Hello,

We rent robot sets to schools, and need a new small wheeled robot chassis with its drive, battery pack and boards. A set goes out for a few weeks, comes back knocked about, and goes to the next school. We expect to need 3,000 a year. This is a cheap product, so price matters more than looks.

Pupils of ten and up build the frame themselves, by hand, without tools or loose fasteners. Motors, wheels and boards may reach them ready assembled. They also change the cells. We must be able to replace any broken frame piece on its own.

The robot runs on flat indoor floors and crosses joints of up to 2 mm. It should carry 0.3 kg of add-ons on top, reach 0.3 m/s with that load, turn round in a lane 300 mm wide, and follow black tape 20 mm wide. It will hit walls and be snatched up by the top. Please stay within 220 mm long, 210 mm wide, 90 mm high without the computer, and 500 g with cells. It runs on AA cells, 6 V nominal, at about 3 W when driving. One switch must stop everything.

It has to accept:
- a micro:bit computer, pushed into an edge socket (40 ways at 1.27 mm, 1.6 mm card);
- our other boards in the same place, 1.6 mm thick and 53, 55, 57 or 58 mm wide;
- our brackets: a 12.7 mm bore with eight 3.6 mm holes on a 19.6 mm circle, and a larger type with four holes on 38.1 mm;
- a standard servo, body 40 x 20 mm, holes 48.5 x 10 mm apart;
- the 4.5 mm leads of two wheel encoders that we may add later.

Regards,
Rentals manager

## Design

**What the classroom asks**

Two demands shape this robot: pupils build it without tools, and it comes back for another school. Every frame joint must close by hand, survive knocks and let go again. The loads are otherwise small. With 0.5 kg of robot and 0.3 kg on top, the weight is about 8 N. Taking a tenth of that as drag, the drive needs 0.8 N.

**Two wheels and two decks**

Four driven wheels would turn on the spot, but four small motors draw 4 x 3.8 V x 0.19 A = 2.9 W even unloaded, and the electronics 0.8 W more, against 3 W allowed. I use two driven wheels and a skid. The axle lies 35 mm ahead of the frame's middle, so the weight rests partly on the skid, 119 mm behind the axle, even with a load at the front.

A single deck is the cheaper frame. In a row along the centreline, though, the battery holder (62.5), main board (55), large bracket pattern (42), servo (52) and floor sensors (25) need 237 mm, and the limit is 220. Two decks of 196 x 126 mm put the battery and motors below, and the board, brackets and servo above.

The gap between the decks follows from the motor. Its collar is 22 mm in diameter, and each upright needs 4.5 mm at both ends for its snaps. A gap of 38 mm leaves about 4 mm of solid sheet above and below the collar. With 65 mm wheels the axle sits midway between the decks, and the lower deck clears the floor by 10.5 mm.

**Flat pieces, and a snap that bends without yielding**

Moulding the whole frame would take eleven tools for 3,000 sets a year. Laser-cut sheet needs none, and a broken piece can be recut singly. So every frame piece but the skid is flat, 3 mm thick and cut from black ABS. Acrylic cuts more cleanly, but it is brittle, and these snaps bend at every build.

Standoffs and screws would mean sixteen screws and a screwdriver. Instead, eight uprights (four corner struts and four motor mounts) carry a two-pronged tab at each end. The slots are 12.7 x 3.25 mm, because sheet varies by 8% and may measure 3.24.

Each barb must move 0.35 mm to pass. A plain prong 3.55 mm wide with 6 mm free would strain by 1.5 x 3.55 x 0.35 / 6² = 5%, and ABS yields near 2%. I therefore cut 0.4 mm slits that free a finger 1.5 mm wide at its root, running 4.5 mm behind the shoulder. Its strain is 1.5 x 1.5 x 0.35 / 7.75² = 1.3%, or about 30 MPa. The rest of the prong stays a stiff post in the slot and takes the sideways knocks. A finger needs about 3 N, so the top deck's sixteen ask for about 50 N if all click at once: a push with the palm.

The corner struts stand parallel to the cut corners and the motor mounts stand across the frame, so the uprights brace it in both directions. Each strut widens to a 30.2 mm disc that carries the small bracket pattern.

**Trapping the motors**

I buy common 1:48 gearmotors: 4.5 V, 140 rpm, 0.08 N m at stall. On the 3.8 V they get here, the stall torque is 0.068 N m. At the tyre that is 0.068 / 0.0325 = 2.1 N each, against 0.4 N needed.

Their cases have screw holes, but screws are ruled out. A can mount slides over the motor from behind and grips the collar 0.08 mm tight, with the collar's flat against the jaw's back. A tab mount takes the gearbox's front lug with 0.1 mm of play. The mounts stand 41 mm apart, so a stalled motor loads each by 68 / 41 = 1.7 N. The wheel sits 27 mm outboard of the motor's axis and tries to roll the gearbox. I estimate about half a degree of lean, still to be tested.

We press the wheels on in our workshop, with the shaft's far end on an anvil, so the snaps never feel that force.

**The nose and the skid**

Three reflection sensors sit 20 mm apart. With 20 mm tape centred, only the middle one sees black, and an outer one picks it up as the middle one loses it. They hang on the pegs and the snap tab of a sensor bar, under a plate that fills the space to the deck. The bar lies level with the sensors' faces, 4.35 mm above the floor, and shares their scrapes. The deck's edge reaches 98 mm forward and the sensor boards 97, so a wall meets the deck first.

The skid is the one moulded frame piece. It needs a smooth dome that slides in every direction, which a sheet edge can't give. Acetal slides well and makes good spring arms. One small tool without slides is reasonable at 3,000 a year.

**Battery, boards and leads**

Four AA cells in a bought holder lie between the motors. A clip bridges the holder and all four cells, and a nub on each can mount stops it sideways. The nubs stand 21 mm ahead of the holder's middle, so its tail can swing by about 3 mm, where 8 mm are free. The lead ends in a barrel plug that goes into the main board.

Two board clips hold that board in stepped notches, one step for each board width. It carries the edge socket, the switch, a resettable 2 A fuse and a driver that limits each motor to 0.83 A. Both motors at that limit take 1.7 A, below the fuse. The controller reads the battery's voltage and holds the motors at 3.8 V, with a duty of 63% on fresh cells and 79% at 4.8 V. A switching regulator feeds the electronics. The motor and sensor leads rise through two ovals and the bracket bore in the top deck, and end in keyed plugs. Two encoder mounts hold the later leads.

**Building and opening it**

The motor groups go into the lower deck first, then the encoder mounts and struts. The sensor group and skid snap in from below. The leads go up through the top deck, which is then pressed on. Board clips, board and plugs follow. Last, the battery slides in from the rear with its clip, which is pressed down until it clicks.

To open a joint, the barbs are pinched where they stand out beyond the deck.

**Check against the brief**

- Size: met. 196 mm long (limit 220), 183 over the tyres (210), 78.5 to the tips of the board clips (90).
- Mass: met by estimate, about 450 g with cells, against 500.
- 0.3 kg on top: met by estimate as far forward as the servo window, with hard braking still to be tested. The deck sees 3 x 172 / 4 = 129 N mm over about 64 mm of solid width, where the can mounts' slots stand beside the ovals and the bracket bore, or 1.3 MPa, where ABS yields near 40. At the servo window the load tips forward with 2.94 x 23 = 68 N mm, against 4.4 x 36 = 158 from the robot's own weight, so the skid still bears 90 / 119 = 0.8 N. With the axle 15 mm further back it would be 112 against 110, and the first braking would put the robot on its nose. The balance is lost 158 / 2.94 = 54 mm ahead of the axle, so heavy add-ons belong no further forward than that window. The controller softens braking and starts in reverse; how much is to be tested with the load at the servo window.
- 0.3 m/s: to be tested. I expect about 0.3 with the full load, on fresh cells and at 4.8 V alike, with nothing to spare.
- 3 W: not shown. The estimate has nothing to spare and leaves out the driver's own loss. With the full load the motors draw about 0.29 A each. At 4.5 V that would be 2.6 W, and a linear regulator would add 0.2 A from 6 V, or 1.2 W: 3.8 W in all. At 3.8 V and with the switching regulator it is 2 x 0.29 x 3.8 + 3.3 x 0.2 / 0.85 = 3.0 W. Power and speed must be measured together under the full load, and a motor that draws less found if either misses.
- 300 mm lane: met. The rear corners sweep a circle of 277 mm.
- 2 mm joints: met at the nose, with 4.35 mm under the bar, less the play of its snap. With 0.3 kg right over the skid, missed from a standstill: its dome of 8 mm radius meets the edge at 41 degrees and needs 4.3 x 0.88 = 3.8 N even without friction, while the wheels carry only 3.1 N. The dome must become flatter and wider. Whether the skid climbs such a joint at speed is to be tested. The low nose allows an approach angle of only about 4 degrees, so the robot can't climb a 1:12 ramp, which has 4.8.
- 20 mm tape: the spacing suits it; following is to be tested.
- Computer, servo and encoder leads: met by a 40-way socket at 1.27 mm with a 1.8 mm slot, a 41 x 20.4 mm window with holes 48.5 x 10 mm apart, and 4.6 mm seats, though the middle sensor's lead must be led round a servo.
- Other boards: missed. They clip in at all four widths, but without edge notches nothing stops them sliding lengthwise. The clips' arms must stand closer together, so that they squeeze the board's edges; how tight has to be tested at all four widths.
- Brackets: met by a 12.7 mm bore with eight 3.6 mm holes on 19.6 mm and four on 38.1, though one on the top deck must let the middle sensor's lead through its bore.
- One switch: met. It cuts the battery.
- No tools or loose fasteners: met for the frame, provided the motors arrive with their mounts and cable ties on.
- Single replacement: met, but slow. Taking off the top deck means easing eight tabs, a new can mount also costs a cable tie, and how many openings the fingers survive is to be tested.
- Changing cells: met, but awkward, since the clip must come off and the holder slide out.
- Hard knocks and snatching by the top: to be tested. One weak place is the 1.9 mm web between the lower deck's front window and the sensor bar's slot. It yields at about 45 N, so the window must end further back; the sensors' headers leave over 5 mm for that.
- Price: not costed. Cutting, the skid's tool, boards and bought parts must be priced for 3,000 a year before release.

**Not yet in the model**

The model that follows doesn't yet have the closer arms that the other boards need, the skid's flatter and wider dome, or the shorter front window. This holds up the release of the board clips, the skid and the lower deck.

design.py (build123d, millimetres) builds the pieces and their assembly, and ends with product, the parts list, where each made piece names the folder of its shop programs. Its other words: bodies: what moves as one, the first standing still; joins: how the copies of a body hold; joints: a tree, each at 0 in the pose drawn; after: joints that move first; holds_by: the pair that keeps a setting, or hand, or load; loose: taken away before the rest moves; stops: copies that meet at the end of a range; couples: gears, screws, belts and cables; rolls: how it runs on the floor; cables: drawn only; order: each copy with the way it comes from, and how far; show: about six seconds of the product at work; along: threaded on before the wire is fixed; carries: the load of its use; yearly: how many are made in a year; spec: the ratings, loads, sizes and flows of such a product; turn: leaves its place by turning; drives: what moves each axis; tools: tool points with their payload. Part 1 of 2:

FILE: design.py
"""Two-deck snap-together robot chassis with its drive kit. +x is the front, +y the left."""

import math

from build123d import *


# Sheet and heights
SHEET = 3  # grained ABS, for every flat piece
GAP = 38  # between the decks
WHEEL_D = 65
AXLE_Z = WHEEL_D / 2  # midway between the decks
BELLY_Z = AXLE_Z - GAP / 2 - SHEET  # underside of the lower deck
BAY_Z = BELLY_Z + SHEET  # its upper face
ROOF_Z = BAY_Z + GAP + SHEET  # upper face of the top deck

# Snap tab and its slot
SLOT_L = 12.7
SLOT_W = SHEET + 0.25  # the sheet varies by 8%
TAB_W = SLOT_L - 0.2
PRONG_GAP = 5.4  # ends in a half circle behind the shoulder
PRONG_TIP = 2.7  # beyond the deck
FINGER = (1.5, 1.2)  # the part of a prong that bends: at its root, at its head
SLIT, SLIT_DEPTH = 0.4, 4.5  # frees each finger behind the shoulder, as a shorter one would yield
ROOT_R = 0.5  # in the corner between a solid prong and its shoulder
TAB_BARB = 0.45  # beyond the tab's side
BARB = 0.6  # on the longer arms of the skid
BARB_LAND = 0.4
BARB_PLAY = 0.25  # every snap spans one sheet
PLAY = 0.3  # round a bought part or a board
LEAD_IN = 30  # degrees

# Decks
DECK_L, DECK_W = 196, 126
CORNER_ANGLE = 30
CORNER_Y = 25.7
CORNER_X = CORNER_Y * math.tan(math.radians(CORNER_ANGLE))
END_SLOT_X = 92
HUB_BORE, HUB_HOLE, HUB_CIRCLE = 12.7, 3.6, 19.6  # 0.770 inch hub pattern
HUB_OUTER_CIRCLE = 38.1  # 1.5 inch hub pattern
HUB_X = 12.7
OVAL_L, OVAL_W, OVAL_X, OVAL_Y = 28, 13, 13.5, 29
BOARD_X = -48  # middle of the clips and of the window between them
BOARD_WINDOW = (52, 22)
SERVO_X = 58.5
SERVO_WINDOW = (41, 20.4)  # standard servo, 40 x 20
SERVO_HOLES = (48.5, 10)
SERVO_NOTCH = (5, 3)
NOSE_WINDOW_X = 63.5
NOSE_WINDOW = (50, 53)
NOSE_BULGE, NOSE_BULGE_R = 4.8, 21.5

# Corner struts
STRUT_D, STRUT_NECK = 30.2, 20
STRUT_INSET = 5.2  # from the cut corner to the middle of the sheet
STRUT_X = (DECK_L - CORNER_X) / 2 - STRUT_INSET * math.cos(math.radians(CORNER_ANGLE))
STRUT_Y = (DECK_W - CORNER_Y) / 2 - STRUT_INSET * math.sin(math.radians(CORNER_ANGLE))

# Gearmotor, measured from its axle with y toward the wheel
AXLE_X, MOTOR_Y = 35.2, 51.3  # far enough forward to carry a load at the servo window
BOX_FRONT, BOX_REAR, BOX_H, BOX_T, BOX_WALL, BOX_CORNER = 11.3, -26.3, 22.4, 18.8, 1.2, 5
LUG_L, LUG_H, LUG_T, LUG_HOLE_X, FIXING_HOLE = 5.7, 5.4, 3, 14.3, 2.8
FIXING_X, FIXING_Z = -20.5, 8.75
CASE_SCREW_D, CASE_SCREW_L, CASE_SCREW_X, CASE_SCREW_Z = 2, 13, -23.2, 5.4
CASE_SCREW_HEAD, CASE_SCREW_SEAT = (3.4, 1.4), -7.4
COLLAR_D, COLLAR_T, COLLAR_L = 22, 18, 11
HOOK_X, HOOK = -33, (2, 1.2, 3)
STRAP_W, STRAP_T = 5.4, 0.8
CAN_D, CAN_T, CAN_L, CAN_WALL, CAN_BOSS = 20.2, 15.2, 20, 0.5, (6.2, 1.6)  # size 130
CAP_L, CAP_BOSS = 5, (10, 2)
CAN_REAR = BOX_REAR - CAN_L
CAP_REAR = CAN_REAR - CAP_L
MAGNET_X, MAGNET_L, MAGNET_BORE = -35.5, 12.5, 13.8
STACK_D, STACK_L = 13, 8.5
COMMUTATOR_D, BRUSH_X, TERMINAL_Z = 3.2, -48, 4.6
ROTOR_SHAFT_D, ROTOR_NOSE, ROTOR_TAIL = 2, -16.8, -56
SHAFT_D, SHAFT_FLAT, SHAFT_OUT = 5.4, 3.7, 9  # TT gearmotor output
PIN_D = 2
RUN = 0.1  # play of the plain bearings
GRIP = 0.08  # interference of the wheels, the jaws and the plugs
TIE_X, TIE_W, TIE_T, TIE_HEAD = -41, 2.5, 1, (5, 3.6)
LEAD_D = 1.2

# Gear train, 48:1; the spans run along the axle
MODULE, PRESSURE_ANGLE, BACKLASH = 0.5, 20, 0.1
MOTOR_TEETH, CROWN_TEETH, CROWN_PINION_TEETH, SECOND_TEETH, PINION_TEETH, WHEEL_TEETH = 8, 24, 9, 36, 15, 30
SMALL_SHIFT, SHIFT = 0.35, 0.15
PIN_X = -MODULE * (PINION_TEETH + WHEEL_TEETH) / 2
MOTOR_PINION_SPAN = (-20.5, -16.4)  # along the rotor
CROWN_RING, CROWN_TOOTH_SPAN, CROWN_DISC_SPAN, CROWN_PINION_SPAN = (5.8, 6.9), (1.7, 2.8), (2.8, 4), (-1.3, 2.8)
SECOND_WHEEL_SPAN, SECOND_PINION_SPAN = (-1.1, 0.9), (-5.2, -1.1)
THIRD_HUB_SPAN, THIRD_WHEEL_SPAN, THIRD_PINION_SPAN = (-3, -1.4), (-4.9, -3), (-8.1, -4.9)
OUTPUT_SPAN = (-7.6, -5.3)

# Motor mounts
MOUNT_EDGE, MOUNT_BELLY = 9.4, 19.8  # from the motor's axis, outward and inward
CAN_MOUNT_X = AXLE_X + BOX_REAR - (PLAY + SHEET) / 2
TAB_MOUNT_X = AXLE_X + BOX_FRONT + (PLAY + SHEET) / 2
JAW_D, JAW_MOUTH, JAW_BACK = COLLAR_D - GRIP, 18.4, COLLAR_T / 2  # it grips the collar, whose flat bears on its back, so the motor can't roll
LUG_PLAY = 0.1
WIRE_NOTCH_W, WIRE_NOTCH_END = 6, 13.3
FENCE_R, FENCE_DROP = 4, 6  # a nub on the can mount, below the motor's axis, that stops the battery holder sideways

# Encoder mounts
ENCODER_X, ENCODER_Y, ENCODER_W = -52, 38.5, 20.5
ENCODER_H, HALL_SEAT, HALL_MOUTH = 25, 4.6, 3.6

# Board clips, from their middle and from the deck's face
CLIP_Y = 21
CLIP_FOOT, CLIP_BAR, CLIP_INSIDE = 22.5, 6.2, 20.7
CLIP_PAD, CLIP_LIFT = (9, 11), 0.5  # it stands on a pad round its snap: where the pad's slope begins and ends, and its height
CLIP_REACH, CLIP_KNEE_Z, CLIP_KNEE_R, CLIP_H = 31.3, 7.6, 12, 24
CLIP_HUMP = (12, 2.1)
CLIP_LEDGE, CLIP_TIP, CLIP_TIP_R = 24.4, 29.8, 0.7
NOTCH_Z, NOTCH_H, NOTCH_PITCH = 9.9, 1.8, 2.8  # for boards of 1.6
TOOTH_LAND = 0.1
TOOTH_RAMP = (NOTCH_PITCH - NOTCH_H - TOOTH_LAND) * math.tan(math.radians(LEAD_IN))
NOTCHES = [(26.7, 26.25), (27.7, 27.2), (28.6, 28.1), (29.3, 28.4)]  # root, and tip of the tooth above it
ARROW_L, ARROW_STEM, ARROW_GAP, ARROW_TIP = 9, 2.8, 1, 2  # under the deck each prong turns back as a barb
ARROW_SPLIT = 2.4  # between the two stems

# Battery holder for four AA cells, and its clip
HOLDER_X = -14.2
HOLDER = (62.5, 57.3, 16)
HOLDER_WALL, HOLDER_FLOOR, HOLDER_RIB = 1.2, 1, (0.6, 12)
CELL_D, CELL_L, CELL_NIB = 14.3, 50.3, (5.1, 1.2)  # IEC LR6
CELL_BAY = 14.6  # for the largest LR6, 14.5
CELL_PITCH = CELL_BAY + HOLDER_RIB[0]
CELL_Z = HOLDER_FLOOR + CELL_D / 2
CELL_XS = [(k - 1.5) * CELL_PITCH for k in range(4)]
CELL_WAYS = [-1, 1, -1, 1]  # where each cell's plus points, along y
CONTACT_T, CONTACT_W = 0.4, 9
CONTACT_Y = HOLDER[1] / 2 - HOLDER_WALL - CONTACT_T
SPRING_RADII, SPRING_WIRE = (4.2, 2.6), 0.6
TAG_X, TAG_Z = CELL_XS[0] + 3, (5, 2)  # plus, minus
SLEEVE_W, SLEEVE_L = 3, 3  # covers both joints and grips the cores
BRIDGE_H, POST_W, LEG_GAP, LEG_W, LEG_BARB = 6, 3, 3, 5, 0.8  # battery clip
POST_X = (HOLDER[0] + PLAY) / 2  # inner faces of its posts and of its legs
LEG_X = POST_X + POST_W + LEG_GAP
LEG_SLOT = LEG_W + LEG_BARB + PLAY

# Barrel plug, 5.5 x 2.1, from the shoulder of its grip
PLUG_AT, PLUG_STROKE = (52.8, -105.7, 4.5), 20
GRIP_D, GRIP_L, RELIEF_D, RELIEF_L = 9, 23.4, 6.6, 9.6
LEAD_LOOP = [(-37, -39, 17.5, 235), (-46.5, -49.5, 16.5, 224), (-54.5, -63, 15.7, 268), (-49, -82, 15, 302), (-36, -95.5, 13.3, 326)]  # x, y, z, heading
BARREL_D, BARREL_L, BARREL_BORE, BARREL_TIP = 5.5, 9.5, 2.1, 1.3

# Wheels, from the inner face of the tyre
TYRE_Y, TYRE_W, RIM_D, RIM_WALL = 65.5, 26, 51, 1.5
BOSS_D, BOSS_OUT, BOSS_BORE_L = 10, 4, 8.2
SPOKES, SPOKE_SPAN = 5, (18, 24)
TREADS, TREAD_DEPTH = 20, 0.9

# Skid
SKID_X, SKID_R, SKID_WALL, SKID_ARM = -84, 8, 1.6, (2.4, 2.3)
SKID_WINDOW_W, SKID_ROOT_Z, SKID_SILL_Z, SKID_SILL_R, SKID_DRAFT = 6.6, 2.4, 5, 0.5, 1
SKID_SHUT_OFF = 3  # degrees, on both sides of each slit, where the mould's halves close on each other
SKID_ARM_X = TAB_W / 2 - (BAY_Z - SKID_ROOT_Z) * math.tan(math.radians(SKID_DRAFT))  # outer face, at the root

# Line sensors, from the middle of the front slot
SENSOR_PCB = 1
SENSOR_YS = (20, 0, -20)
SENSOR_W, SENSOR_FRONT, SENSOR_REAR, SENSOR_HEADER_X = 18, 5, -20.5, -11.5
SENSOR_PLATE = (10, 62)
SENSOR_BAR_H = 1.8  # level with the sensors' faces, which it guards
STACK_PLAY = 0.35  # room for the thickest plate and board
PEG_H = SENSOR_PCB + SHEET + STACK_PLAY
PEG_W = TAB_W + 2 * TAB_BARB  # the barbs pass the slots that fit the pegs
BAR_PRONG, BAR_PRONG_GAP, BAR_TONGUE = 1.6, 1, 2  # the tongue between the prongs reaches so far into the deck
SENSOR_Z = BELLY_Z - PEG_H + SENSOR_PCB  # upper face of the boards

# Carrier board, from its middle
BOARD, PCB = (55, 64), 1.6
BOARD_SEAT = 2 * NOTCHES[0][0] - 0.2  # across the keyways that take the clips' arms
KEYWAY_W, KEYWAY_R = SHEET + 0.5, 0.5
BOARD_Z = ROOF_Z + NOTCH_Z
BOARD_TOP = BOARD_Z + PCB
HEADER_X = 17.4
SENSOR_HEADER_YS, MOTOR_HEADER_Y = (11.5, 0, -11.5), 27
JACK_AT, SWITCH_AT, EDGE_SOCKET_AT = (2, -18.8), (2, -7), (-19, 0)
JACK_BODY, JACK_FRONT, JACK_AXIS, JACK_MOUTH = (9, 14.5, 11), 13.7, 6.5, 6.4  # for a 5.5 x 2.1 plug
JACK_TABS = [(0, 0, 0), (0, -6, 0), (4.7, -3, 90)]  # centre pin, sleeve, switch: x, y, turn
SWITCH_BODY, SWITCH_LEVER, SWITCH_TRAVEL, SWITCH_PITCH, SWITCH_HOLE = (12.7, 6.9, 8), (4, 3, 4), 4, 4.7, 1.6
EDGE_SOCKET, EDGE_CARD, EDGE_WAYS, EDGE_PITCH = (7, 57, 10), (1.8, 52, 7), 40, 1.27  # micro:bit edge connector

# XH headers and plugs, from the row of pins
XH_PITCH, XH_PIN, XH_HOLE, XH_AXIS = 2.5, 0.64, 0.95, 3.2
XH_HEEL, XH_BACK, XH_FLOOR, XH_MOUTH, XH_H = -2.3, 2.2, 3.7, 9.2, 6.1
XH_PLUG_L, XH_PLUG_H, XH_KEY = 7.7, 4.1, 0.8
XH_TAIL = 2.2  # the pins as clipped after soldering
XH_END = XH_FLOOR + XH_PLUG_L

STANDING = (Align.CENTER, Align.CENTER, Align.MIN)
SIDES = (1, -1)  # left, right

# Where the uprights stand: x, y, heading
STRUTS = [(i * STRUT_X, j * STRUT_Y, i * j * (CORNER_ANGLE - 90)) for i in SIDES for j in SIDES]
CAN_MOUNTS = [(CAN_MOUNT_X, side * MOTOR_Y, side * 90) for side in SIDES]
TAB_MOUNTS = [(TAB_MOUNT_X, side * MOTOR_Y, side * 90) for side in SIDES]
ENCODER_MOUNTS = [(ENCODER_X, side * ENCODER_Y, 0) for side in SIDES]
BOARD_CLIPS = [(BOARD_X, side * CLIP_Y, 0) for side in SIDES]
FRONT_SLOT, REAR_SLOT, SKID_SLOT = (END_SLOT_X, 0, 90), (-END_SLOT_X, 0, 90), (SKID_X, 0, 0)


def spot(x, y, heading, z=0):
    return Location((x, y, z), (0, 0, heading))


def across(y):
    """The plane at y whose normal is +y, with its own x along +x."""
    return Plane((0, y, 0), x_dir=(1, 0, 0), z_dir=(0, 1, 0))


def prong(inner, outer, reach=SHEET, barb=BARB):
    """One barbed prong that hangs from a shoulder at y = 0 through a thickness of reach."""
    catch = -reach - BARB_PLAY
    tip = -reach - PRONG_TIP
    nose = outer + barb - (catch - BARB_LAND - tip) * math.tan(math.radians(LEAD_IN))
    with BuildSketch() as sketch:
        Polygon((inner, 0), (inner, tip), (nose, tip), (outer + barb, catch - BARB_LAND), (outer + barb, catch), (outer, catch), (outer, 0), align=None)
    return sketch.sketch


def slit(*points):
    """A round-ended cut along these points."""
    with BuildSketch() as sketch:
        with BuildLine():
            Polyline(*points)
            offset(amount=SLIT / 2)
        make_face()
    return sketch.sketch


def with_snaps(body, shoulders):
    """An upright's outline with a two-pronged snap tab at each shoulder. Each prong's head rides on a long finger;
    the rest of the prong is a stiff post in the deck's slot, which takes knocks across the sheet and stops the finger."""
    side, end, head = TAB_W / 2, SLIT_DEPTH - SLIT / 2, SLIT / 2 - SHEET
    with BuildSketch() as tab:
        add(prong(PRONG_GAP / 2, side, barb=TAB_BARB))
        mirror(about=Plane.YZ)
    with BuildSketch() as cuts:
        add(slit((side - FINGER[0] - SLIT / 2, end), (side - FINGER[1] - SLIT / 2, head), (PRONG_GAP / 4, head)))
        with Locations((side + SLIT / 2, (SLIT_DEPTH - SLIT) / 2)):
            SlotOverall(SLIT_DEPTH + SLIT, SLIT, rotation=90)
        mirror(about=Plane.YZ)
        Circle(PRONG_GAP / 2)
    with BuildSketch() as sketch:
        add(body)
        with Locations(*shoulders):
            add(tab.sketch)
            add(cuts.sketch, mode=Mode.SUBTRACT)
    return sketch.sketch


def arrow_prong():
    """A prong that is solid in the deck's slot. Beyond it a stem runs on, and a barb springs back from its tip"""
    inner, side, tip, catch = ARROW_SPLIT / 2, TAB_W / 2, -SHEET - ARROW_L, -SHEET - BARB_PLAY
    stem, step, root = inner + ARROW_STEM, catch + SLIT, tip + ARROW_TIP + ARROW_GAP / 2
    barb = [(side - 0.8, tip), (side, tip + ARROW_TIP), (side + TAB_BARB, catch - BARB_LAND), (side + TAB_BARB, catch), (stem + ARROW_GAP, catch), (stem + ARROW_GAP, root)]
    with BuildSketch() as sketch:
        Polygon((PRONG_GAP / 2, 0), (inner, inner - PRONG_GAP / 2), (inner, tip), *barb, (stem, root), (stem, step), (side, step), (side, 0), align=None)
        fillet(sketch.vertices().sort_by_distance((stem, step))[0], ROOT_R)
        with Locations((stem + ARROW_GAP / 2, root)):
            Circle(ARROW_GAP / 2, mode=Mode.SUBTRACT)
    return sketch.sketch


BOTH_DECKS = [spot(0, -GAP / 2, 0), spot(0, GAP / 2, 180)]
ONE_DECK = [Location()]


def hub_pattern():
    with BuildSketch() as sketch:
        Circle(HUB_BORE / 2)
        with PolarLocations(HUB_CIRCLE / 2, 8):
            Circle(HUB_HOLE / 2)
    return sketch.sketch


def deck_blank(more_slots):
    """The eight-sided outline with the slots that both decks share, and some of its own."""
    x, y = DECK_L / 2, DECK_W / 2
    with BuildSketch() as sketch:
        Polygon((0, -y), (x - CORNER_X, -y), (x, CORNER_Y - y), (x, y - CORNER_Y), (x - CORNER_X, y), (0, y), align=None)
        mirror(about=Plane.YZ)
        with Locations(*[spot(*slot) for slot in [*STRUTS, *CAN_MOUNTS, *TAB_MOUNTS, FRONT_SLOT, *more_slots]]):
            Rectangle(SLOT_L, SLOT_W, mode=Mode.SUBTRACT)
    return sketch.sketch


def make_lower_deck():
    with BuildPart() as deck:
        with BuildSketch():
            add(deck_blank([*ENCODER_MOUNTS, SKID_SLOT]))
            with Locations((NOSE_WINDOW_X, 0)):
                Rectangle(*NOSE_WINDOW, mode=Mode.SUBTRACT)
                with GridLocations(0, NOSE_WINDOW[1] + 2 * (NOSE_BULGE - NOSE_BULGE_R), 1, 2):
                    Circle(NOSE_BULGE_R, mode=Mode.SUBTRACT)
            with Locations((HOLDER_X, 0)):  # for the battery clip's posts and legs
                with GridLocations(2 * POST_X + POST_W, 0, 2, 1):
                    Rectangle(POST_W + PLAY, SLOT_W, mode=Mode.SUBTRACT)
                with GridLocations(2 * (LEG_X + LEG_W) + SLOT_L - TAB_W - LEG_SLOT, 0, 2, 1):
                    Rectangle(LEG_SLOT, SLOT_W, mode=Mode.SUBTRACT)
        extrude(amount=SHEET)
    return deck.part


def make_top_deck():
    with BuildPart() as deck:
        with BuildSketch():
            add(deck_blank([*BOARD_CLIPS, REAR_SLOT]))
            with Locations((BOARD_X, 0)):
                Rectangle(*BOARD_WINDOW, mode=Mode.SUBTRACT)
            with Locations((SERVO_X, 0)):
                Rectangle(*SERVO_WINDOW, mode=Mode.SUBTRACT)
                Rectangle(SERVO_WINDOW[0] + 2 * SERVO_NOTCH[0], SERVO_NOTCH[1], mode=Mode.SUBTRACT)
                with GridLocations(*SERVO_HOLES, 2, 2):
                    Circle(HUB_HOLE / 2, mode=Mode.SUBTRACT)
            with Locations((OVAL_X, OVAL_Y), (OVAL_X, -OVAL_Y)):
                SlotOverall(OVAL_L, OVAL_W, mode=Mode.SUBTRACT)
            with Locations((HUB_X, 0)):
                add(hub_pattern(), mode=Mode.SUBTRACT)
                with PolarLocations(HUB_OUTER_CIRCLE / 2, 4, start_angle=45):
                    Circle(HUB_HOLE / 2, mode=Mode.SUBTRACT)
        extrude(amount=SHEET)
    return deck.part


def make_corner_strut():
    with BuildSketch() as body:
        Circle(STRUT_D / 2)
        Rectangle(STRUT_NECK, GAP)
        add(hub_pattern(), mode=Mode.SUBTRACT)
    with BuildPart() as strut:
        extrude(with_snaps(body.sketch, BOTH_DECKS), amount=SHEET)
    return strut.part


def mount_blank():
    """A motor mount about the motor's axis: straight outward at +x, round inward."""
    top, bottom = (-MOUNT_EDGE, GAP / 2), (-MOUNT_EDGE, -GAP / 2)
    with BuildSketch() as body:
        with BuildLine():
            Polyline(bottom, (MOUNT_EDGE, -GAP / 2), (MOUNT_EDGE, GAP / 2), top)
            ThreePointArc(top, (-MOUNT_BELLY, 0), bottom)
        make_face()
    return with_snaps(body.sketch, BOTH_DECKS)


def make_can_mount():
    with BuildSketch() as jaw:
        Circle(JAW_D / 2)
        split(bisect_by=Plane.YZ.offset(-JAW_BACK))
        Rectangle(JAW_D, JAW_MOUTH, align=(Align.MIN, Align.CENTER))
        SlotOverall(2 * WIRE_NOTCH_END, WIRE_NOTCH_W)
    with BuildPart() as mount:
        with BuildSketch():
            add(mount_blank())
            with Locations(((HOLDER[1] + PLAY) / 2 + FENCE_R - MOTOR_Y, -FENCE_DROP)):
                Circle(FENCE_R)
            add(jaw.sketch, mode=Mode.SUBTRACT)
        extrude(amount=SHEET)
    return mount.part


def make_tab_mount():
    with BuildPart() as mount:
        with BuildSketch():
            add(mount_blank())
            Rectangle(LUG_T + LUG_PLAY, LUG_H + LUG_PLAY, mode=Mode.SUBTRACT)  # for the gearbox's lug
        extrude(amount=SHEET)
    return mount.part


def make_encoder_mount():
    with BuildSketch() as body:
        Rectangle(ENCODER_W, ENCODER_H, align=(Align.CENTER, Align.MIN))
        fillet(body.vertices().group_by(Axis.Y)[-1], 4)
        fillet(body.vertices().group_by(Axis.Y)[0], 1.5)
        with Locations((0, GAP / 2)):  # keyhole for the lead of an add-on encoder; this kit has none
            Circle(HALL_SEAT / 2, mode=Mode.SUBTRACT)
            Rectangle(HALL_MOUTH, ENCODER_H, align=(Align.CENTER, Align.MIN), mode=Mode.SUBTRACT)
    with BuildPart() as mount:
        extrude(with_snaps(body.sketch, ONE_DECK), amount=SHEET)
    return mount.part


def make_board_clip():
    teeth = []
    for k, (root, tip) in enumerate(NOTCHES):
        z = NOTCH_Z + k * NOTCH_PITCH
        teeth += [(root, z), (root, z + NOTCH_H), (tip, z + NOTCH_H), (tip, z + NOTCH_H + TOOTH_LAND), (tip + TOOTH_RAMP, z + NOTCH_PITCH)]
    underside = [(0, 0), (CLIP_PAD[0], 0), (CLIP_PAD[1], CLIP_LIFT), (CLIP_FOOT, CLIP_LIFT)]
    hump_foot = (CLIP_HUMP[0] / 2, CLIP_BAR)
    with BuildSketch() as body:
        Polygon(*underside, (CLIP_REACH, CLIP_KNEE_Z), (CLIP_REACH, CLIP_H), (CLIP_TIP, CLIP_H), *teeth[-2::-1], (CLIP_LEDGE, NOTCH_Z), (CLIP_INSIDE, CLIP_BAR), (0, CLIP_BAR), align=None)
        fillet(body.vertices().group_by(Axis.X)[-1].sort_by(Axis.Y)[0], CLIP_KNEE_R)
        fillet(body.vertices().group_by(Axis.Y)[-1], CLIP_TIP_R)
        Circle(PRONG_GAP / 2, mode=Mode.SUBTRACT)
        add(arrow_prong())
        with Locations((TAB_W / 2 + ROOT_R, 0)):
            Circle(ROOT_R, mode=Mode.SUBTRACT)
        mirror(about=Plane.YZ)
        with BuildLine():  # the hump keeps the bar's depth over the snap
            hump = ThreePointArc(hump_foot, (0, CLIP_BAR + CLIP_HUMP[1]), (-hump_foot[0], CLIP_BAR))
            Line(hump @ 1, hump @ 0)
        make_face()
    with BuildPart() as clip:
        extrude(body.sketch, amount=SHEET)
    return clip.part


def make_battery_clip():
    """A bridge over the holder's walls and all four cells; the can mounts fence the holder sideways.
    Its posts take knocks; pinching its barbed legs frees it"""
    under = HOLDER[2]
    with BuildSketch() as room:
        Rectangle(POST_X, under, align=(Align.MIN, Align.MIN))
        with Locations((LEG_X - LEG_GAP / 2, 0)):
            SlotOverall(2 * under, LEG_GAP, rotation=90)
        mirror(about=Plane.YZ)
    with BuildSketch() as tenon:
        with Locations((POST_X, 0)):
            Rectangle(POST_W, SHEET, align=(Align.MIN, Align.MAX))
        chamfer(tenon.vertices().group_by(Axis.Y)[0], 0.5)
    with BuildPart() as clip:
        with BuildSketch() as outline:
            Rectangle(2 * (LEG_X + LEG_W), under + BRIDGE_H, align=(Align.CENTER, Align.MIN))
            fillet(outline.vertices().group_by(Axis.Y)[-1], 4)
            add(room.sketch, mode=Mode.SUBTRACT)
            add(tenon.sketch)
            add(prong(LEG_X, LEG_X + LEG_W, barb=LEG_BARB))
            mirror(about=Plane.YZ)
        extrude(amount=SHEET)
    return clip.part


def make_sensor_bar():
    """Hangs under the nose; two pegs and the snap tab each carry a sensor board. The pegs stop against the deck,
    so the snap spans the deck alone, and the tongue between its prongs takes knocks"""
    inner = TAB_W / 2 - BAR_PRONG
    with BuildSketch() as peg:
        Rectangle(PEG_W, PEG_H, align=(Align.CENTER, Align.MAX))
        chamfer(peg.vertices().group_by(Axis.Y)[0], 0.6)
    with BuildSketch() as tongue:
        Rectangle(2 * (inner - BAR_PRONG_GAP), PEG_H + BAR_TONGUE, align=(Align.CENTER, Align.MAX))
        chamfer(tongue.vertices().group_by(Axis.Y)[0], 0.6)
    with BuildPart() as bar:
        with BuildSketch() as outline:
            Rectangle(SENSOR_PLATE[1], SENSOR_BAR_H, align=(Align.CENTER, Align.MIN))
            chamfer(outline.vertices().group_by(Axis.Y)[-1], 1)
            Rectangle(PEG_W, SENSOR_PCB, align=(Align.CENTER, Align.MAX))  # centres the middle board
            with Locations((SENSOR_YS[0], 0)):
                add(peg.sketch)
            add(tongue.sketch)
            add(prong(inner, TAB_W / 2, PEG_H + SHEET, TAB_BARB))
            with Locations((inner - BAR_PRONG_GAP / 2, -PEG_H / 2), (BAR_PRONG_GAP / 2 - inner, -PEG_H / 2)):
                SlotOverall(PEG_H, BAR_PRONG_GAP, rotation=90, mode=Mode.SUBTRACT)
            mirror(about=Plane.YZ)
        extrude(amount=SHEET)
    return bar.part


def make_sensor_plate():
    with BuildPart() as plate:
        with BuildSketch():
            RectangleRounded(*SENSOR_PLATE, 2)
            with Locations(*[(0, y) for y in SENSOR_YS]):
                Rectangle(SLOT_W, PEG_W + PLAY, mode=Mode.SUBTRACT)
        extrude(amount=SHEET)
    return plate.part


def skid_dome(wall=0, top=BELLY_Z):
    """The skid's outside, or with wall the room in it."""
    r, lean = SKID_R - wall, math.radians(SKID_DRAFT)
    waist = (r * math.cos(lean), SKID_R - r * math.sin(lean))
    rim = (waist[0] + (top - waist[1]) * math.tan(lean), top)
    with BuildPart() as dome:
        with BuildSketch(Plane.XZ):
            with BuildLine():
                RadiusArc((0, wall), waist, -r)
                Polyline(waist, rim, (0, top), (0, wall))
            make_face()
        revolve(axis=Axis.Z)
    return dome.part


def tapered(width, foot, top, lean):
    """A section of that width at its top, with sides that lean in by lean degrees."""
    spread = (top - foot) * math.tan(math.radians(lean))
    with BuildSketch() as section:
        Polygon((-width / 2 - spread, foot), (width / 2 + spread, foot), (width / 2, top), (-width / 2, top), align=None)
    return section.sketch


def skid_arm_section():
    return tapered(SKID_ARM[1], 0, BAY_Z + PRONG_TIP + 1, SKID_SHUT_OFF)


def skid_arm_room():
    with BuildPart() as room:
        with BuildSketch(Plane.YZ):
            add(skid_arm_section())
        extrude(amount=2 * SKID_R, both=True)
    return room.part


def skid_windows():
    """A round-ended slit on each side of each arm."""
    with BuildPart() as windows:
        with BuildSketch(Plane.YZ) as slits:
            add(tapered(SKID_WINDOW_W, SKID_SILL_Z, BELLY_Z, -SKID_SHUT_OFF))
            add(skid_arm_section(), mode=Mode.SUBTRACT)
            fillet(slits.vertices().group_by(Axis.Y)[0], SKID_SILL_R)
        extrude(amount=SKID_R + 2, both=True)
    return windows.part


def make_skid():
    """A hollow nub; two barbed arms stand free between slits in its wall"""
    with BuildPart() as arms:
        with BuildSketch(across(0)):
            with Locations(spot(SKID_ARM_X, -SKID_ROOT_Z, SKID_DRAFT)):
                add(prong(-SKID_ARM[0], 0, BAY_Z - SKID_ROOT_Z))
            mirror(about=Plane.YZ)
        extrude(amount=SHEET, both=True)
        add(skid_arm_room(), mode=Mode.INTERSECT)
        add(skid_dome(top=AXLE_Z), mode=Mode.INTERSECT)
    with BuildPart() as openings:  # under the barbs, for the mould
        add(skid_arm_room())
        Box(2 * SKID_ARM_X, 2 * SKID_R, 3 * SKID_R, align=STANDING, mode=Mode.SUBTRACT)
    with BuildPart() as skid:
        add(skid_dome())
        for room in (skid_dome(SKID_WALL), skid_windows(), openings.part):
            add(room, mode=Mode.SUBTRACT)
        add(arms.part)
    return skid.part


def xh_row(ways):
    return [(k - (ways - 1) / 2) * XH_PITCH for k in range(ways)]


def make_carrier_board():
    with BuildPart() as board:
        with BuildSketch():
            RectangleRounded(*BOARD, 1.5)
            with GridLocations(BOARD_SEAT + KEYWAY_W, 2 * CLIP_Y, 2, 2):  # these hold the board against the plug's push
                RectangleRounded(KEYWAY_W, KEYWAY_W, KEYWAY_R, mode=Mode.SUBTRACT)
            rows = [(y, 3) for y in SENSOR_HEADER_YS] + [(side * MOTOR_HEADER_Y, 2) for side in SIDES]
            with Locations(*[(HEADER_X, y + pin) for y, ways in rows for pin in xh_row(ways)]):
                Circle(XH_HOLE / 2, mode=Mode.SUBTRACT)
            with Locations(JACK_AT), Locations(*[spot(*tab) for tab in JACK_TABS]):
                SlotOverall(3, 1, mode=Mode.SUBTRACT)
            with Locations(SWITCH_AT), GridLocations(SWITCH_PITCH, 0, 3, 1):
                Circle(SWITCH_HOLE / 2, mode=Mode.SUBTRACT)
        extrude(amount=PCB)
    return board.part


def make_line_sensor_board():
    """Its upper face carries the reflection sensor and is turned to the floor"""
    with BuildPart() as board:
        with BuildSketch():
            with Locations(((SENSOR_FRONT + SENSOR_REAR) / 2, 0)):
                RectangleRounded(SENSOR_FRONT - SENSOR_REAR, SENSOR_W, 1.5)
            RectangleRounded(SLOT_W + 0.1, PEG_W + 0.4, 0.5, mode=Mode.SUBTRACT)
            with Locations(*[(SENSOR_HEADER_X, y) for y in xh_row(3)]):
                Circle(XH_HOLE / 2, mode=Mode.SUBTRACT)
        extrude(amount=SENSOR_PCB)
    return board.part


# The gearmotor and its parts, in the unit's own frame except the case screw, the gear pin and the two gears on it


def can_section(d, t):
    """A circle with two flats, across the rotor."""
    with BuildSketch() as sketch:
        Circle(d / 2)
        Rectangle(t, d, mode=Mode.INTERSECT)
    return sketch.sketch


def rod_x(d, start, end):
    with BuildPart() as rod:
        with BuildSketch(Plane.YZ.offset(start)):
            Circle(d / 2)
        extrude(amount=end - start)
    return rod.part


def rod_y(d, start, end, places=((0, 0),)):
    with BuildPart() as rod:
        with BuildSketch(across(start)), Locations(*places):
            Circle(d / 2)
        extrude(amount=end - start)
    return rod.part


def gear_case():
    """Both halves as one: box, lug, collar, strap hooks, bearings and screw bosses."""
    half, inside = BOX_T / 2, BOX_T / 2 - BOX_WALL
    fixings = [(FIXING_X, side * FIXING_Z) for side in SIDES]
    screws = [(CASE_SCREW_X, side * CASE_SCREW_Z) for side in SIDES]
    with BuildSketch() as outline:
        with Locations(((BOX_FRONT + BOX_REAR) / 2, 0)):
            Rectangle(BOX_FRONT - BOX_REAR, BOX_H)
        fillet(outline.vertices().group_by(Axis.X)[-1], BOX_CORNER)
    with BuildPart() as case:
        with BuildSketch(across(0)):
            add(outline.sketch)
        extrude(amount=half, both=True)
        with BuildSketch(across(0)):
            offset(outline.sketch, -BOX_WALL)
            with Locations(*fixings, *screws):
                Circle(2.4, mode=Mode.SUBTRACT)
        extrude(amount=inside, both=True, mode=Mode.SUBTRACT)
        with Locations((BOX_FRONT + LUG_L / 2, 0, 0)):
            Box(LUG_L, LUG_T, LUG_H)
        with BuildSketch(Plane.YZ.offset(BOX_REAR)):
            add(can_section(COLLAR_D, COLLAR_T))
            add(can_section(CAN_D, CAN_T), mode=Mode.SUBTRACT)
        extrude(amount=-COLLAR_L)
        with Locations(*[(HOOK_X, side * (COLLAR_T + HOOK[1]) / 2, 0) for side in SIDES]):
            Box(*HOOK)
        add(rod_y(8, SECOND_WHEEL_SPAN[1] + RUN, inside))  # the long bearing, on the wheel's side
        add(rod_y(4, CROWN_DISC_SPAN[1] + RUN, inside, [(PIN_X, 0)]))
        add(rod_y(4, -half - 2, -half, [(PIN_X, 0)]))  # locating peg
        add(rod_y(SHAFT_D + RUN, -half, half), mode=Mode.SUBTRACT)
        add(rod_y(PIN_D, -half, inside, [(PIN_X, 0)]), mode=Mode.SUBTRACT)
        add(rod_y(FIXING_HOLE, -half, half, [*fixings, (LUG_HOLE_X, 0)]), mode=Mode.SUBTRACT)
        add(rod_y(CASE_SCREW_D, -half, inside, screws), mode=Mode.SUBTRACT)
        add(rod_y(CASE_SCREW_HEAD[0] + 0.2, -half, CASE_SCREW_SEAT, screws), mode=Mode.SUBTRACT)
        add(rod_x(CAN_BOSS[0], BOX_REAR, BOX_REAR + BOX_WALL), mode=Mode.SUBTRACT)
    return case.part


def make_outer_case():
    with BuildPart() as case:
        add(gear_case())
        split(bisect_by=across(0), keep=Keep.TOP)
    return case.part


def make_inner_case():
    with BuildPart() as case:
        add(gear_case())
        split(bisect_by=across(0), keep=Keep.BOTTOM)
    return case.part


def make_case_screw():
    head_d, head_h = CASE_SCREW_HEAD
    with BuildPart() as screw:
        add(rod_y(head_d, -head_h, 0))
        fillet(screw.edges().group_by(Axis.Y)[0], 0.5)
        add(rod_y(CASE_SCREW_D, 0, CASE_SCREW_L))
        with Locations((0, -head_h, 0)):  # cross recess
            Box(2, head_h, 0.5, mode=Mode.SUBTRACT)
            Box(0.5, head_h, 2, mode=Mode.SUBTRACT)
    return screw.part


def make_gear_pin():
    with BuildPart() as pin:
        add(rod_y(PIN_D, -BOX_T / 2, BOX_T / 2 - BOX_WALL))
        chamfer(pin.edges().filter_by(GeomType.CIRCLE), 0.2)
    return pin.part


def gear_outline(teeth, shift):
    """Involute teeth, the first on +x; a wheel (negative shift) has a gap there instead."""
    alpha = math.radians(PRESSURE_ANGLE)
    pitch = MODULE * teeth / 2
    base, root, tip = pitch * math.cos(alpha), pitch + MODULE * (shift - 1.25), pitch + MODULE * (shift + 0.9)
    start = max(base, root)
    thickness = MODULE * (math.pi / 2 + 2 * shift * math.tan(alpha)) - BACKLASH / 2

    def flank(r, k, side):
        roll = math.acos(base / max(r, base))
        half = thickness / (2 * pitch) + math.tan(alpha) - alpha - math.tan(roll) + roll
        turn = 2 * math.pi * (k + 0.5 * (shift < 0)) / teeth + side * half
        return (r * math.cos(turn), r * math.sin(turn))

    with BuildSketch() as sketch:
        with BuildLine():
            for k in range(teeth):
                for side in SIDES:
                    ThreePointArc(*[flank(r, k, side) for r in (start, (start + tip) / 2, tip)])
                    if root < base:
                        Line(flank(root, k, side), flank(base, k, side))
                Line(flank(tip, k, -1), flank(tip, k, 1))
                Line(flank(root, k, 1), flank(root, k + 1, -1))
        make_face()
    return sketch.sketch


def spur(teeth, shift, span):
    with BuildPart() as gear:
        with BuildSketch(across(span[0])):
            add(gear_outline(teeth, shift))
        extrude(amount=span[1] - span[0])
    return gear.part


def make_motor_pinion():
    start, end = MOTOR_PINION_SPAN
    with BuildPart() as pinion:
        with BuildSketch(Plane.YZ.offset(start)):
            add(gear_outline(MOTOR_TEETH, SHIFT))
            Circle(ROTOR_SHAFT_D / 2, mode=Mode.SUBTRACT)
        extrude(amount=end - start)
    return pinion.part


def make_crown_gear():
    (inner, outer), (tip, root) = CROWN_RING, CROWN_TOOTH_SPAN
    with BuildPart() as tooth:
        with BuildSketch(Plane.YZ.offset(inner)):
            Polygon((root, -0.5), (root, 0.5), (tip, 0.12), (tip, -0.12), align=None)
        extrude(amount=outer - inner)
    with BuildPart() as gear:
        add(rod_y(2 * outer + 0.2, *CROWN_DISC_SPAN))
        with Locations(*[Rotation(0, 360 * (k + 0.5) / CROWN_TEETH, 0) for k in range(CROWN_TEETH)]):
            add(tooth.part)
        add(spur(CROWN_PINION_TEETH, SMALL_SHIFT, CROWN_PINION_SPAN))
        add(rod_y(PIN_D + RUN, -BOX_T, BOX_T), mode=Mode.SUBTRACT)
    return gear.part


def make_second_gear():
    with BuildPart() as gear:
        add(spur(SECOND_TEETH, -SMALL_SHIFT, SECOND_WHEEL_SPAN))
        add(spur(PINION_TEETH, SHIFT, SECOND_PINION_SPAN))
        add(rod_y(SHAFT_D + RUN, -BOX_T, BOX_T), mode=Mode.SUBTRACT)
    return gear.part


def make_third_gear():
    with BuildPart() as gear:
        add(rod_y(4, *THIRD_HUB_SPAN))
        add(spur(WHEEL_TEETH, -SHIFT, THIRD_WHEEL_SPAN), rotation=(0, 180 / WHEEL_TEETH, 0))
        add(spur(PINION_TEETH, SHIFT, THIRD_PINION_SPAN))
        add(rod_y(PIN_D + RUN, -BOX_T, BOX_T), mode=Mode.SUBTRACT)
    return gear.part


def make_output_shaft():
    with BuildPart() as shaft:
        with BuildSketch(across(0)):
            add(can_section(SHAFT_D, SHAFT_FLAT))
        extrude(amount=BOX_T / 2 + SHAFT_OUT, both=True)
        chamfer(shaft.edges().group_by(Axis.Y)[0] + shaft.edges().group_by(Axis.Y)[-1], 0.3)
        add(rod_y(SHAFT_D, -BOX_T / 2, BOX_T / 2))
        add(spur(WHEEL_TEETH, -SHIFT, OUTPUT_SPAN))
        add(rod_y(7, BOX_WALL - BOX_T / 2 + RUN, OUTPUT_SPAN[0]))  # thrust collar
    return shaft.part


def make_motor_can():
    with BuildPart() as can:
        with BuildSketch(Plane.YZ.offset(BOX_REAR)):
            add(can_section(CAN_D, CAN_T))
        extrude(amount=-CAN_L)
        with BuildSketch(Plane.YZ.offset(BOX_REAR - CAN_WALL)):
            add(can_section(CAN_D - 2 * CAN_WALL, CAN_T - 2 * CAN_WALL))
        extrude(amount=-CAN_L, mode=Mode.SUBTRACT)
        add(rod_x(CAN_BOSS[0], BOX_REAR, BOX_REAR + CAN_BOSS[1]))  # front bearing
        add(rod_x(ROTOR_SHAFT_D + RUN / 2, CAN_REAR, 0), mode=Mode.SUBTRACT)
    return can.part


def make_motor_magnets():
    """Both magnets as one piece"""
    with BuildPart() as magnets:
        with BuildSketch(Plane.YZ.offset(MAGNET_X)):
            add(can_section(CAN_D - 2 * CAN_WALL, CAN_T - 3))
            Circle(MAGNET_BORE / 2, mode=Mode.SUBTRACT)
        extrude(amount=MAGNET_L / 2, both=True)
    return magnets.part


def make_motor_brushes():
    """Two leaves on the commutator, whose tails are the solder tags; both as one piece"""
    r, wall = COMMUTATOR_D / 2, 1 - CAN_T / 2
    with BuildPart() as brushes:
        with BuildSketch(Plane.YZ.offset(BRUSH_X)):
            Polygon((2, r), (2, r + 0.2), (-2, r + 0.2), (wall, TERMINAL_Z + 0.1), (-COLLAR_T / 2, TERMINAL_Z + 0.1), (-COLLAR_T / 2, TERMINAL_Z - 0.1), (wall - 0.1, TERMINAL_Z - 0.1), (-2.1, r), align=None)
        extrude(amount=1, both=True)
        mirror(about=Plane.XY)
    return brushes.part


def make_motor_cap():
    with BuildPart() as cap:
        with BuildSketch(Plane.YZ.offset(CAN_REAR)):
            add(can_section(CAN_D, CAN_T))
        extrude(amount=-CAP_L)
        fillet(cap.edges().group_by(Axis.X)[0], 1)
        with BuildSketch(Plane.YZ.offset(CAN_REAR)):
            add(can_section(CAN_D - 2, CAN_T - 2))
        extrude(amount=BOX_WALL - CAP_L, mode=Mode.SUBTRACT)
        add(rod_x(CAP_BOSS[0], CAP_REAR - CAP_BOSS[1], CAP_REAR))  # rear bearing
        add(rod_x(ROTOR_SHAFT_D + RUN / 2, ROTOR_TAIL, 0), mode=Mode.SUBTRACT)
        add(make_motor_brushes(), mode=Mode.SUBTRACT)
    return cap.part


def make_rotor():
    """Shaft and three-pole laminated stack."""
    with BuildPart() as rotor:
        with BuildSketch(Plane.YZ.offset(MAGNET_X)):
            Circle(STACK_D / 2)
            Circle(STACK_D / 2 - 1, mode=Mode.SUBTRACT)
            with PolarLocations(STACK_D / 2, 3, start_angle=60):
                Rectangle(4, 2, mode=Mode.SUBTRACT)
            with PolarLocations(3, 3):
                Rectangle(6, 1.8)
            Circle(2)
        extrude(amount=STACK_L / 2, both=True)
        add(rod_x(ROTOR_SHAFT_D, ROTOR_TAIL, ROTOR_NOSE))
        add(rod_x(3.5, BOX_REAR - CAN_WALL - 1.5, BOX_REAR - CAN_WALL - RUN))  # thrust collar
    return rotor.part


def make_rotor_winding():
    """Three coils and the commutator as one piece, without its segments"""
    with BuildPart() as winding:
        with BuildSketch(Plane.YZ.offset(MAGNET_X)), PolarLocations(3.5, 3):
            RectangleRounded(2.8, 4.8, 0.8)
        extrude(amount=STACK_L / 2 + 1.8, both=True)
        add(rod_x(7, MAGNET_X - STACK_L / 2 - 2.6, MAGNET_X - STACK_L / 2 - 1.8))  # riser
        add(rod_x(COMMUTATOR_D, CAP_REAR + BOX_WALL + RUN, MAGNET_X - STACK_L / 2 - 1.8))
        add(make_rotor(), mode=Mode.SUBTRACT)
    return winding.part


def make_motor_strap():
    front = HOOK_X + HOOK[0] / 2 + 1.5
    with BuildPart() as strap:
        with BuildSketch() as loop:
            with Locations((CAP_REAR - STRAP_T, 0)):
                Rectangle(front - CAP_REAR + STRAP_T, COLLAR_T + 2 * STRAP_T, align=(Align.MIN, Align.CENTER))
            fillet(loop.vertices().group_by(Axis.X)[0], 1.5)
            with Locations((CAP_REAR, 0)):
                Rectangle(front - CAP_REAR, COLLAR_T, align=(Align.MIN, Align.CENTER), mode=Mode.SUBTRACT)
        extrude(amount=STRAP_W / 2, both=True)
        add(rod_x(CAP_BOSS[0] + 3, CAP_REAR - STRAP_T, CAP_REAR))
        add(rod_x(CAP_BOSS[0] + 0.2, CAP_REAR - STRAP_T, CAP_REAR), mode=Mode.SUBTRACT)
        with Locations((HOOK_X, 0, 0)):
            Box(HOOK[0], BOX_H, HOOK[2] + 0.2, mode=Mode.SUBTRACT)
    return strap.part


def make_cable_tie():
    """Round the can, the strap and the two leads that lie on the strap's inner leg."""
    strap, corner = COLLAR_T / 2 + STRAP_T, math.sqrt(CAN_D**2 - CAN_T**2) / 2
    with BuildSketch() as bundle:
        with BuildLine():
            over = ThreePointArc((CAN_T / 2, corner), (0, CAN_D / 2), (-CAN_T / 2, corner))
            Polyline((strap, 0), (strap, STRAP_W / 2), over @ 0)
            Polyline(over @ 1, (-strap - LEAD_D - 0.2, 2), (-strap - LEAD_D - 0.2, 0))
            mirror(about=Plane.XZ)
        make_face()
    with BuildPart() as tie:
        with BuildSketch(Plane.YZ.offset(TIE_X)):
            offset(bundle.sketch, TIE_T)
            with Locations((0, CAN_D / 2)):
                Rectangle(*TIE_HEAD, align=(Align.CENTER, Align.MIN))
            add(bundle.sketch, mode=Mode.SUBTRACT)
        extrude(amount=TIE_W / 2, both=True)
    return tie.part


# Wheel, about the y axis


def make_wheel_hub():
    with BuildPart() as hub:
        add(rod_y(RIM_D, 0, TYRE_W))
        add(rod_y(RIM_D + 3, 0, 1))  # flanges
        add(rod_y(RIM_D + 3, TYRE_W - 1, TYRE_W))
        add(rod_y(RIM_D - 2 * RIM_WALL, 0, TYRE_W), mode=Mode.SUBTRACT)
        with BuildSketch(across(SPOKE_SPAN[0])):
            with PolarLocations(RIM_D / 4, SPOKES, start_angle=-90), GridLocations(0, 5, 1, 2):
                Rectangle(RIM_D / 2 - RIM_WALL, 2)
            Circle(BOSS_D * 0.8)
        extrude(amount=SPOKE_SPAN[1] - SPOKE_SPAN[0])
        add(rod_y(BOSS_D, -BOSS_OUT, SPOKE_SPAN[0]))
        add(rod_y(BOSS_D - 3, BOSS_BORE_L, TYRE_W), mode=Mode.SUBTRACT)
        with BuildSketch(across(-BOSS_OUT)):
            add(can_section(SHAFT_D - GRIP, SHAFT_FLAT - GRIP))  # TT gearmotor output
        extrude(amount=BOSS_BORE_L, mode=Mode.SUBTRACT)
    return hub.part


def make_tyre():
    with BuildPart() as groove:
        with Locations((0, TYRE_W / 2, WHEEL_D / 2)), GridLocations(0, TYRE_W / 2 + 3, 1, 2):
            Box(1.6, TYRE_W / 2 - 1, 2 * TREAD_DEPTH)
    with BuildPart() as tyre:
        add(rod_y(WHEEL_D, 0, TYRE_W))
        fillet(tyre.edges().filter_by(GeomType.CIRCLE), 3.5)
        add(rod_y(RIM_D, 0, TYRE_W), mode=Mode.SUBTRACT)
        add(rod_y(RIM_D + 3, 0, 1), mode=Mode.SUBTRACT)
        add(rod_y(RIM_D + 3, TYRE_W - 1, TYRE_W), mode=Mode.SUBTRACT)
        with BuildSketch(across(TYRE_W / 2)):
            Circle(WHEEL_D)
            Circle(WHEEL_D / 2 - TREAD_DEPTH, mode=Mode.SUBTRACT)
        extrude(amount=0.6, both=True, mode=Mode.SUBTRACT)
        with Locations(*[Rotation(0, 360 * (k + 0.5) / TREADS, 0) for k in range(TREADS)]):
            add(groove.part, mode=Mode.SUBTRACT)
    return tyre.part


# Battery holder, lead and plug


def make_holder_contacts():
    """Strips that put the four cells in series, and two tags through the right-hand wall"""
    with BuildPart() as contacts:
        for side, spans in ((-1, [(0, 0), (1, 2), (3, 3)]), (1, [(0, 1), (2, 3)])):
            for first, last in spans:
                with Locations(((CELL_XS[first] + CELL_XS[last]) / 2, side * (CONTACT_Y + CONTACT_T / 2), CELL_Z)):
                    Box(CELL_XS[last] - CELL_XS[first] + CONTACT_W, CONTACT_T, CONTACT_W)
        with Locations((TAG_X - 1, -CONTACT_Y - CONTACT_T, TAG_Z[1] - 0.6)):  # return strip from the last cell
            Box(CELL_XS[3] - TAG_X + 1, CONTACT_T, 1.2, align=(Align.MIN, Align.MIN, Align.MIN))
        with Locations((CELL_XS[3], -CONTACT_Y - CONTACT_T, TAG_Z[1] - 0.6)):
            Box(2, CONTACT_T, CELL_Z / 2, align=(Align.CENTER, Align.MIN, Align.MIN))
        with Locations(*[(TAG_X, -CONTACT_Y, z) for z in TAG_Z]):
            Box(2, CONTACT_T + HOLDER_WALL, CONTACT_T, align=(Align.CENTER, Align.MAX, Align.CENTER))
        with Locations(*[Location((x, -way * CONTACT_Y, CELL_Z), (-90 * way, 0, 0)) for x, way in zip(CELL_XS, CELL_WAYS)]):
            Cylinder(SPRING_RADII[0] - SPRING_WIRE, SPRING_WIRE, align=STANDING)  # an eyelet holds each spring's first turn
    return contacts.part


def make_holder_tray():
    _, width, height = HOLDER
    with BuildPart() as tray:
        Box(*HOLDER, align=STANDING)
        fillet(tray.edges().filter_by(Axis.Z), 1)
        with Locations((0, 0, HOLDER_FLOOR)):
            Box(3 * CELL_PITCH + CELL_BAY, width - 2 * HOLDER_WALL, height, align=STANDING, mode=Mode.SUBTRACT)
            with GridLocations(CELL_PITCH, 0, 3, 1):
                Box(HOLDER_RIB[0], 2 * CONTACT_Y, HOLDER_RIB[1], align=STANDING)
        with BuildSketch(across(-width / 2)):  # the lead's strain relief
            with Locations((TAG_X, -sum(TAG_Z) / 2)):
                SlotCenterToCenter(TAG_Z[0] - TAG_Z[1], SLEEVE_W, rotation=90)
            with Locations(*[(TAG_X, -z) for z in TAG_Z]):
                Circle(LEAD_D / 2, mode=Mode.SUBTRACT)
        extrude(amount=-SLEEVE_L)
        add(make_holder_contacts(), mode=Mode.SUBTRACT)
    return tray.part


def make_cell_spring():
    """A conical coil, 9 long when free."""
    (foot, top), length = SPRING_RADII, 2 * CONTACT_Y - CELL_L
    with BuildPart() as spring:
        with BuildSketch(Plane.XZ):
            Polygon((foot - SPRING_WIRE, 0), (foot, 0), (foot, SPRING_WIRE), (top, length), (top - SPRING_WIRE, length), (foot - SPRING_WIRE, SPRING_WIRE), align=None)
        revolve(axis=Axis.Z)
    return spring.part


def make_cell():
    with BuildPart() as cell:
        Cylinder(CELL_D / 2, CELL_L - CELL_NIB[1], align=STANDING)
        chamfer(cell.edges().filter_by(GeomType.CIRCLE), 0.4)
        Cylinder(CELL_NIB[0] / 2, CELL_L, align=STANDING)
    return cell.part

def make_plug_grip():
    neck = RELIEF_L - GRIP_L
    with BuildPart() as grip:
        with BuildSketch() as profile:
            Polygon((-GRIP_L, LEAD_D), (0, LEAD_D), (0, GRIP_D / 2), (neck, GRIP_D / 2), (-GRIP_L, RELIEF_D / 2), align=None)
            fillet(profile.vertices().group_by(Axis.X)[-1].sort_by(Axis.Y)[-1], 0.7)
        revolve(axis=Axis.X)
        with BuildPart(mode=Mode.SUBTRACT):  # three slots a side let the strain relief bend
            with Locations((-GRIP_L + 4.8, 0, 0)), GridLocations(3, GRIP_D / 2 + 1.6, 3, 2):
                Box(1.3, GRIP_D / 2, GRIP_D)
            add(rod_x(4, -GRIP_L, 0), mode=Mode.SUBTRACT)
        for turn in range(10, 360, 90):  # four rows of finger ribs
            with Locations(Rotation(turn, 0, 0)), Locations((-6.6, 0, GRIP_D / 2)), GridLocations(1.3, 0, 6, 1):
                Box(0.6, 3, 0.8, mode=Mode.SUBTRACT)
        add(rod_x(BARREL_D, neck + 4, 0), mode=Mode.SUBTRACT)
    return grip.part


def make_plug_barrel():
    """Sleeve (minus) and centre contact (plus), insulated from each other; both as one piece"""
    with BuildPart() as barrel:
        add(rod_x(BARREL_D, RELIEF_L - GRIP_L + 4, BARREL_L - BARREL_TIP))
        add(make_plug_insulator(), mode=Mode.SUBTRACT)
        add(rod_x(BARREL_BORE + 0.9, 0, BARREL_L))
        add(rod_x(BARREL_BORE, 0, BARREL_L), mode=Mode.SUBTRACT)
    return barrel.part


def make_plug_insulator():
    with BuildPart() as insulator:
        add(rod_x(BARREL_D, BARREL_L - BARREL_TIP, BARREL_L))
        chamfer(insulator.edges().group_by(Axis.X)[-1], 0.4)
        add(rod_x(BARREL_D - 0.8, RELIEF_L - GRIP_L + 4, BARREL_L - BARREL_TIP))
        add(rod_x(BARREL_BORE + 0.9, RELIEF_L - GRIP_L + 4, BARREL_L), mode=Mode.SUBTRACT)
    return insulator.part


# Parts on the boards, each standing on z = 0


def make_jack_body():
    wide, long, high = JACK_BODY
    with BuildPart() as body:
        with Locations((0, -JACK_FRONT, 0)):
            Box(wide, 3.5, high, align=(Align.CENTER, Align.MIN, Align.MIN))
            Box(wide, long, JACK_AXIS, align=(Align.CENTER, Align.MIN, Align.MIN))
        add(rod_y(wide - 1, -JACK_FRONT, long - JACK_FRONT, [(0, -JACK_AXIS)]))
        add(rod_y(JACK_MOUTH, -JACK_FRONT, BARREL_L - JACK_FRONT, [(0, -JACK_AXIS)]), mode=Mode.SUBTRACT)
    return body.part


def make_jack_contacts():
    """Centre pin and solder tags; the leaf that bears on the plug's sleeve is left out"""
    with BuildPart() as contacts:
        add(rod_y(2, 1 - JACK_FRONT, BARREL_L - JACK_FRONT, [(0, -JACK_AXIS)]))
        fillet(contacts.edges().group_by(Axis.Y)[0], 0.6)
        with Locations(*[spot(*tab, z=-3.5) for tab in JACK_TABS]):
            Box(2.4, 0.4, 3.5, align=STANDING)
    return contacts.part


def make_switch_body():
    with BuildPart() as body:
        Box(*SWITCH_BODY, align=STANDING)
        with Locations((0, 0, SWITCH_BODY[2])):
            Box(SWITCH_LEVER[0] + SWITCH_TRAVEL, SWITCH_LEVER[1] + 0.2, 2, mode=Mode.SUBTRACT)
        with Locations((0, 0, -3.2)), GridLocations(SWITCH_PITCH, 0, 3, 1):
            Box(1.2, 0.4, 3.2, align=STANDING)
    return body.part


def make_switch_lever():
    long, wide, high = SWITCH_LEVER
    with BuildPart() as lever:
        with Locations((-SWITCH_TRAVEL / 2, 0, SWITCH_BODY[2] - 0.95)):
            Box(long, wide, high + 0.95, align=STANDING)
    return lever.part


def make_edge_socket():
    with BuildPart() as socket:
        Box(*EDGE_SOCKET, align=STANDING)
        with Locations((0, 0, EDGE_SOCKET[2] - EDGE_CARD[2])):
            Box(*EDGE_CARD, align=STANDING, mode=Mode.SUBTRACT)
        chamfer(socket.faces().sort_by(Axis.Z)[-1].inner_wires()[0].edges(), 0.6)
        with GridLocations(EDGE_SOCKET[0], EDGE_PITCH, 2, EDGE_WAYS):
            Box(3, 0.4, 0.25, align=STANDING)  # solder tails
    return socket.part


def xh_plug(ways, grip=GRIP):
    wide = (ways - 1) * XH_PITCH + 3.2 + grip
    with BuildPart() as plug:
        with Locations((XH_FLOOR, 0, XH_AXIS)):
            Box(XH_PLUG_L, wide, XH_PLUG_H, align=(Align.MIN, Align.CENTER, Align.CENTER))
            with Locations(*[(0, y, XH_PLUG_H / 2) for y in (xh_row(ways)[0], xh_row(ways)[-1])]):  # keys
                Box(XH_PLUG_L, XH_KEY, XH_H - XH_AXIS - XH_PLUG_H / 2, align=(Align.MIN, Align.CENTER, Align.MIN))
            with Locations(*[(0, y, 0) for y in xh_row(ways)]):
                Box(XH_MOUTH - XH_FLOOR, XH_PIN, XH_PIN, align=(Align.MIN, Align.CENTER, Align.CENTER), mode=Mode.SUBTRACT)
        with Locations((XH_END, 0, XH_AXIS)):  # finger flange
            Box(0.8, wide + 1.6, XH_PLUG_H, align=(Align.MAX, Align.CENTER, Align.CENTER))
    return plug.part


def xh_header(ways):
    wide = (ways - 1) * XH_PITCH + 4.9
    with BuildPart() as header:
        with Locations((XH_HEEL, 0, 0)):
            Box(XH_MOUTH - XH_HEEL, wide, XH_H, align=(Align.MIN, Align.CENTER, Align.MIN))
            Box(XH_BACK - XH_HEEL, wide - 2.4, XH_H, align=(Align.MIN, Align.CENTER, Align.MIN), mode=Mode.SUBTRACT)
        add(xh_plug(ways, grip=0), mode=Mode.SUBTRACT)
        with Locations(*[(0, y, XH_AXIS + XH_PIN / 2) for y in xh_row(ways)]):
            Box(XH_PIN, XH_PIN, XH_PIN / 2 + XH_AXIS + XH_TAIL, align=(Align.CENTER, Align.CENTER, Align.MAX))
            Box(XH_BACK, XH_PIN, XH_PIN, align=(Align.MIN, Align.CENTER, Align.MAX))
    return header.part


def make_motor_header():
    return xh_header(2)


def make_motor_plug():
    return xh_plug(2)


def make_sensor_header():
    return xh_header(3)


def make_sensor_plug():
    return xh_plug(3)


# Places


def upright(x, y, heading, z):
    """A flat piece on edge, with the middle of its thickness over (x, y)."""
    return spot(x, y, heading, z) * Rotation(90, 0, 0) * Location((0, 0, -SHEET / 2))


def on_board(x, y):
    return Location((BOARD_X + x, y, BOARD_TOP))


def in_bay(x, way, y):
    """Along a bay of the holder, from y, pointing the way of its cell."""
    return Location((HOLDER_X + x, way * y, BAY_Z + CELL_Z), (-90 * way, 0, 0))


MOTORS = [Location((AXLE_X, side * MOTOR_Y, AXLE_Z), (90 - 90 * side, 0, 0)) for side in SIDES]
GEAR_PINS = [motor * Location((PIN_X, 0, 0)) for motor in MOTORS]
CASE_SCREWS = [motor * Location((CASE_SCREW_X, CASE_SCREW_SEAT, side * CASE_SCREW_Z)) for motor in MOTORS for side in SIDES]
WHEELS = [motor * Location((0, TYRE_Y - MOTOR_Y, 0)) for motor in MOTORS]
MOTOR_HEADERS = [on_board(HEADER_X, side * MOTOR_HEADER_Y) for side in SIDES]
SENSOR_HEADERS = [on_board(HEADER_X, y) for y in SENSOR_HEADER_YS] + [spot(END_SLOT_X + SENSOR_HEADER_X, y, 180, SENSOR_Z) for y in SENSOR_YS]
HOLDER_PLACE = Location((HOLDER_X, 0, BAY_Z))


def copies(piece, places):
    return [place * piece for place in places]


if __name__ == "__main__":
    assembly = Compound(children=[
        Location((0, 0, BELLY_Z)) * make_lower_deck(),  # Lower deck-1
        Location((0, 0, ROOF_Z - SHEET)) * make_top_deck(),  # Top deck-1
        *copies(make_corner_strut(), [upright(*at, AXLE_Z) for at in STRUTS]),  # Corner strut
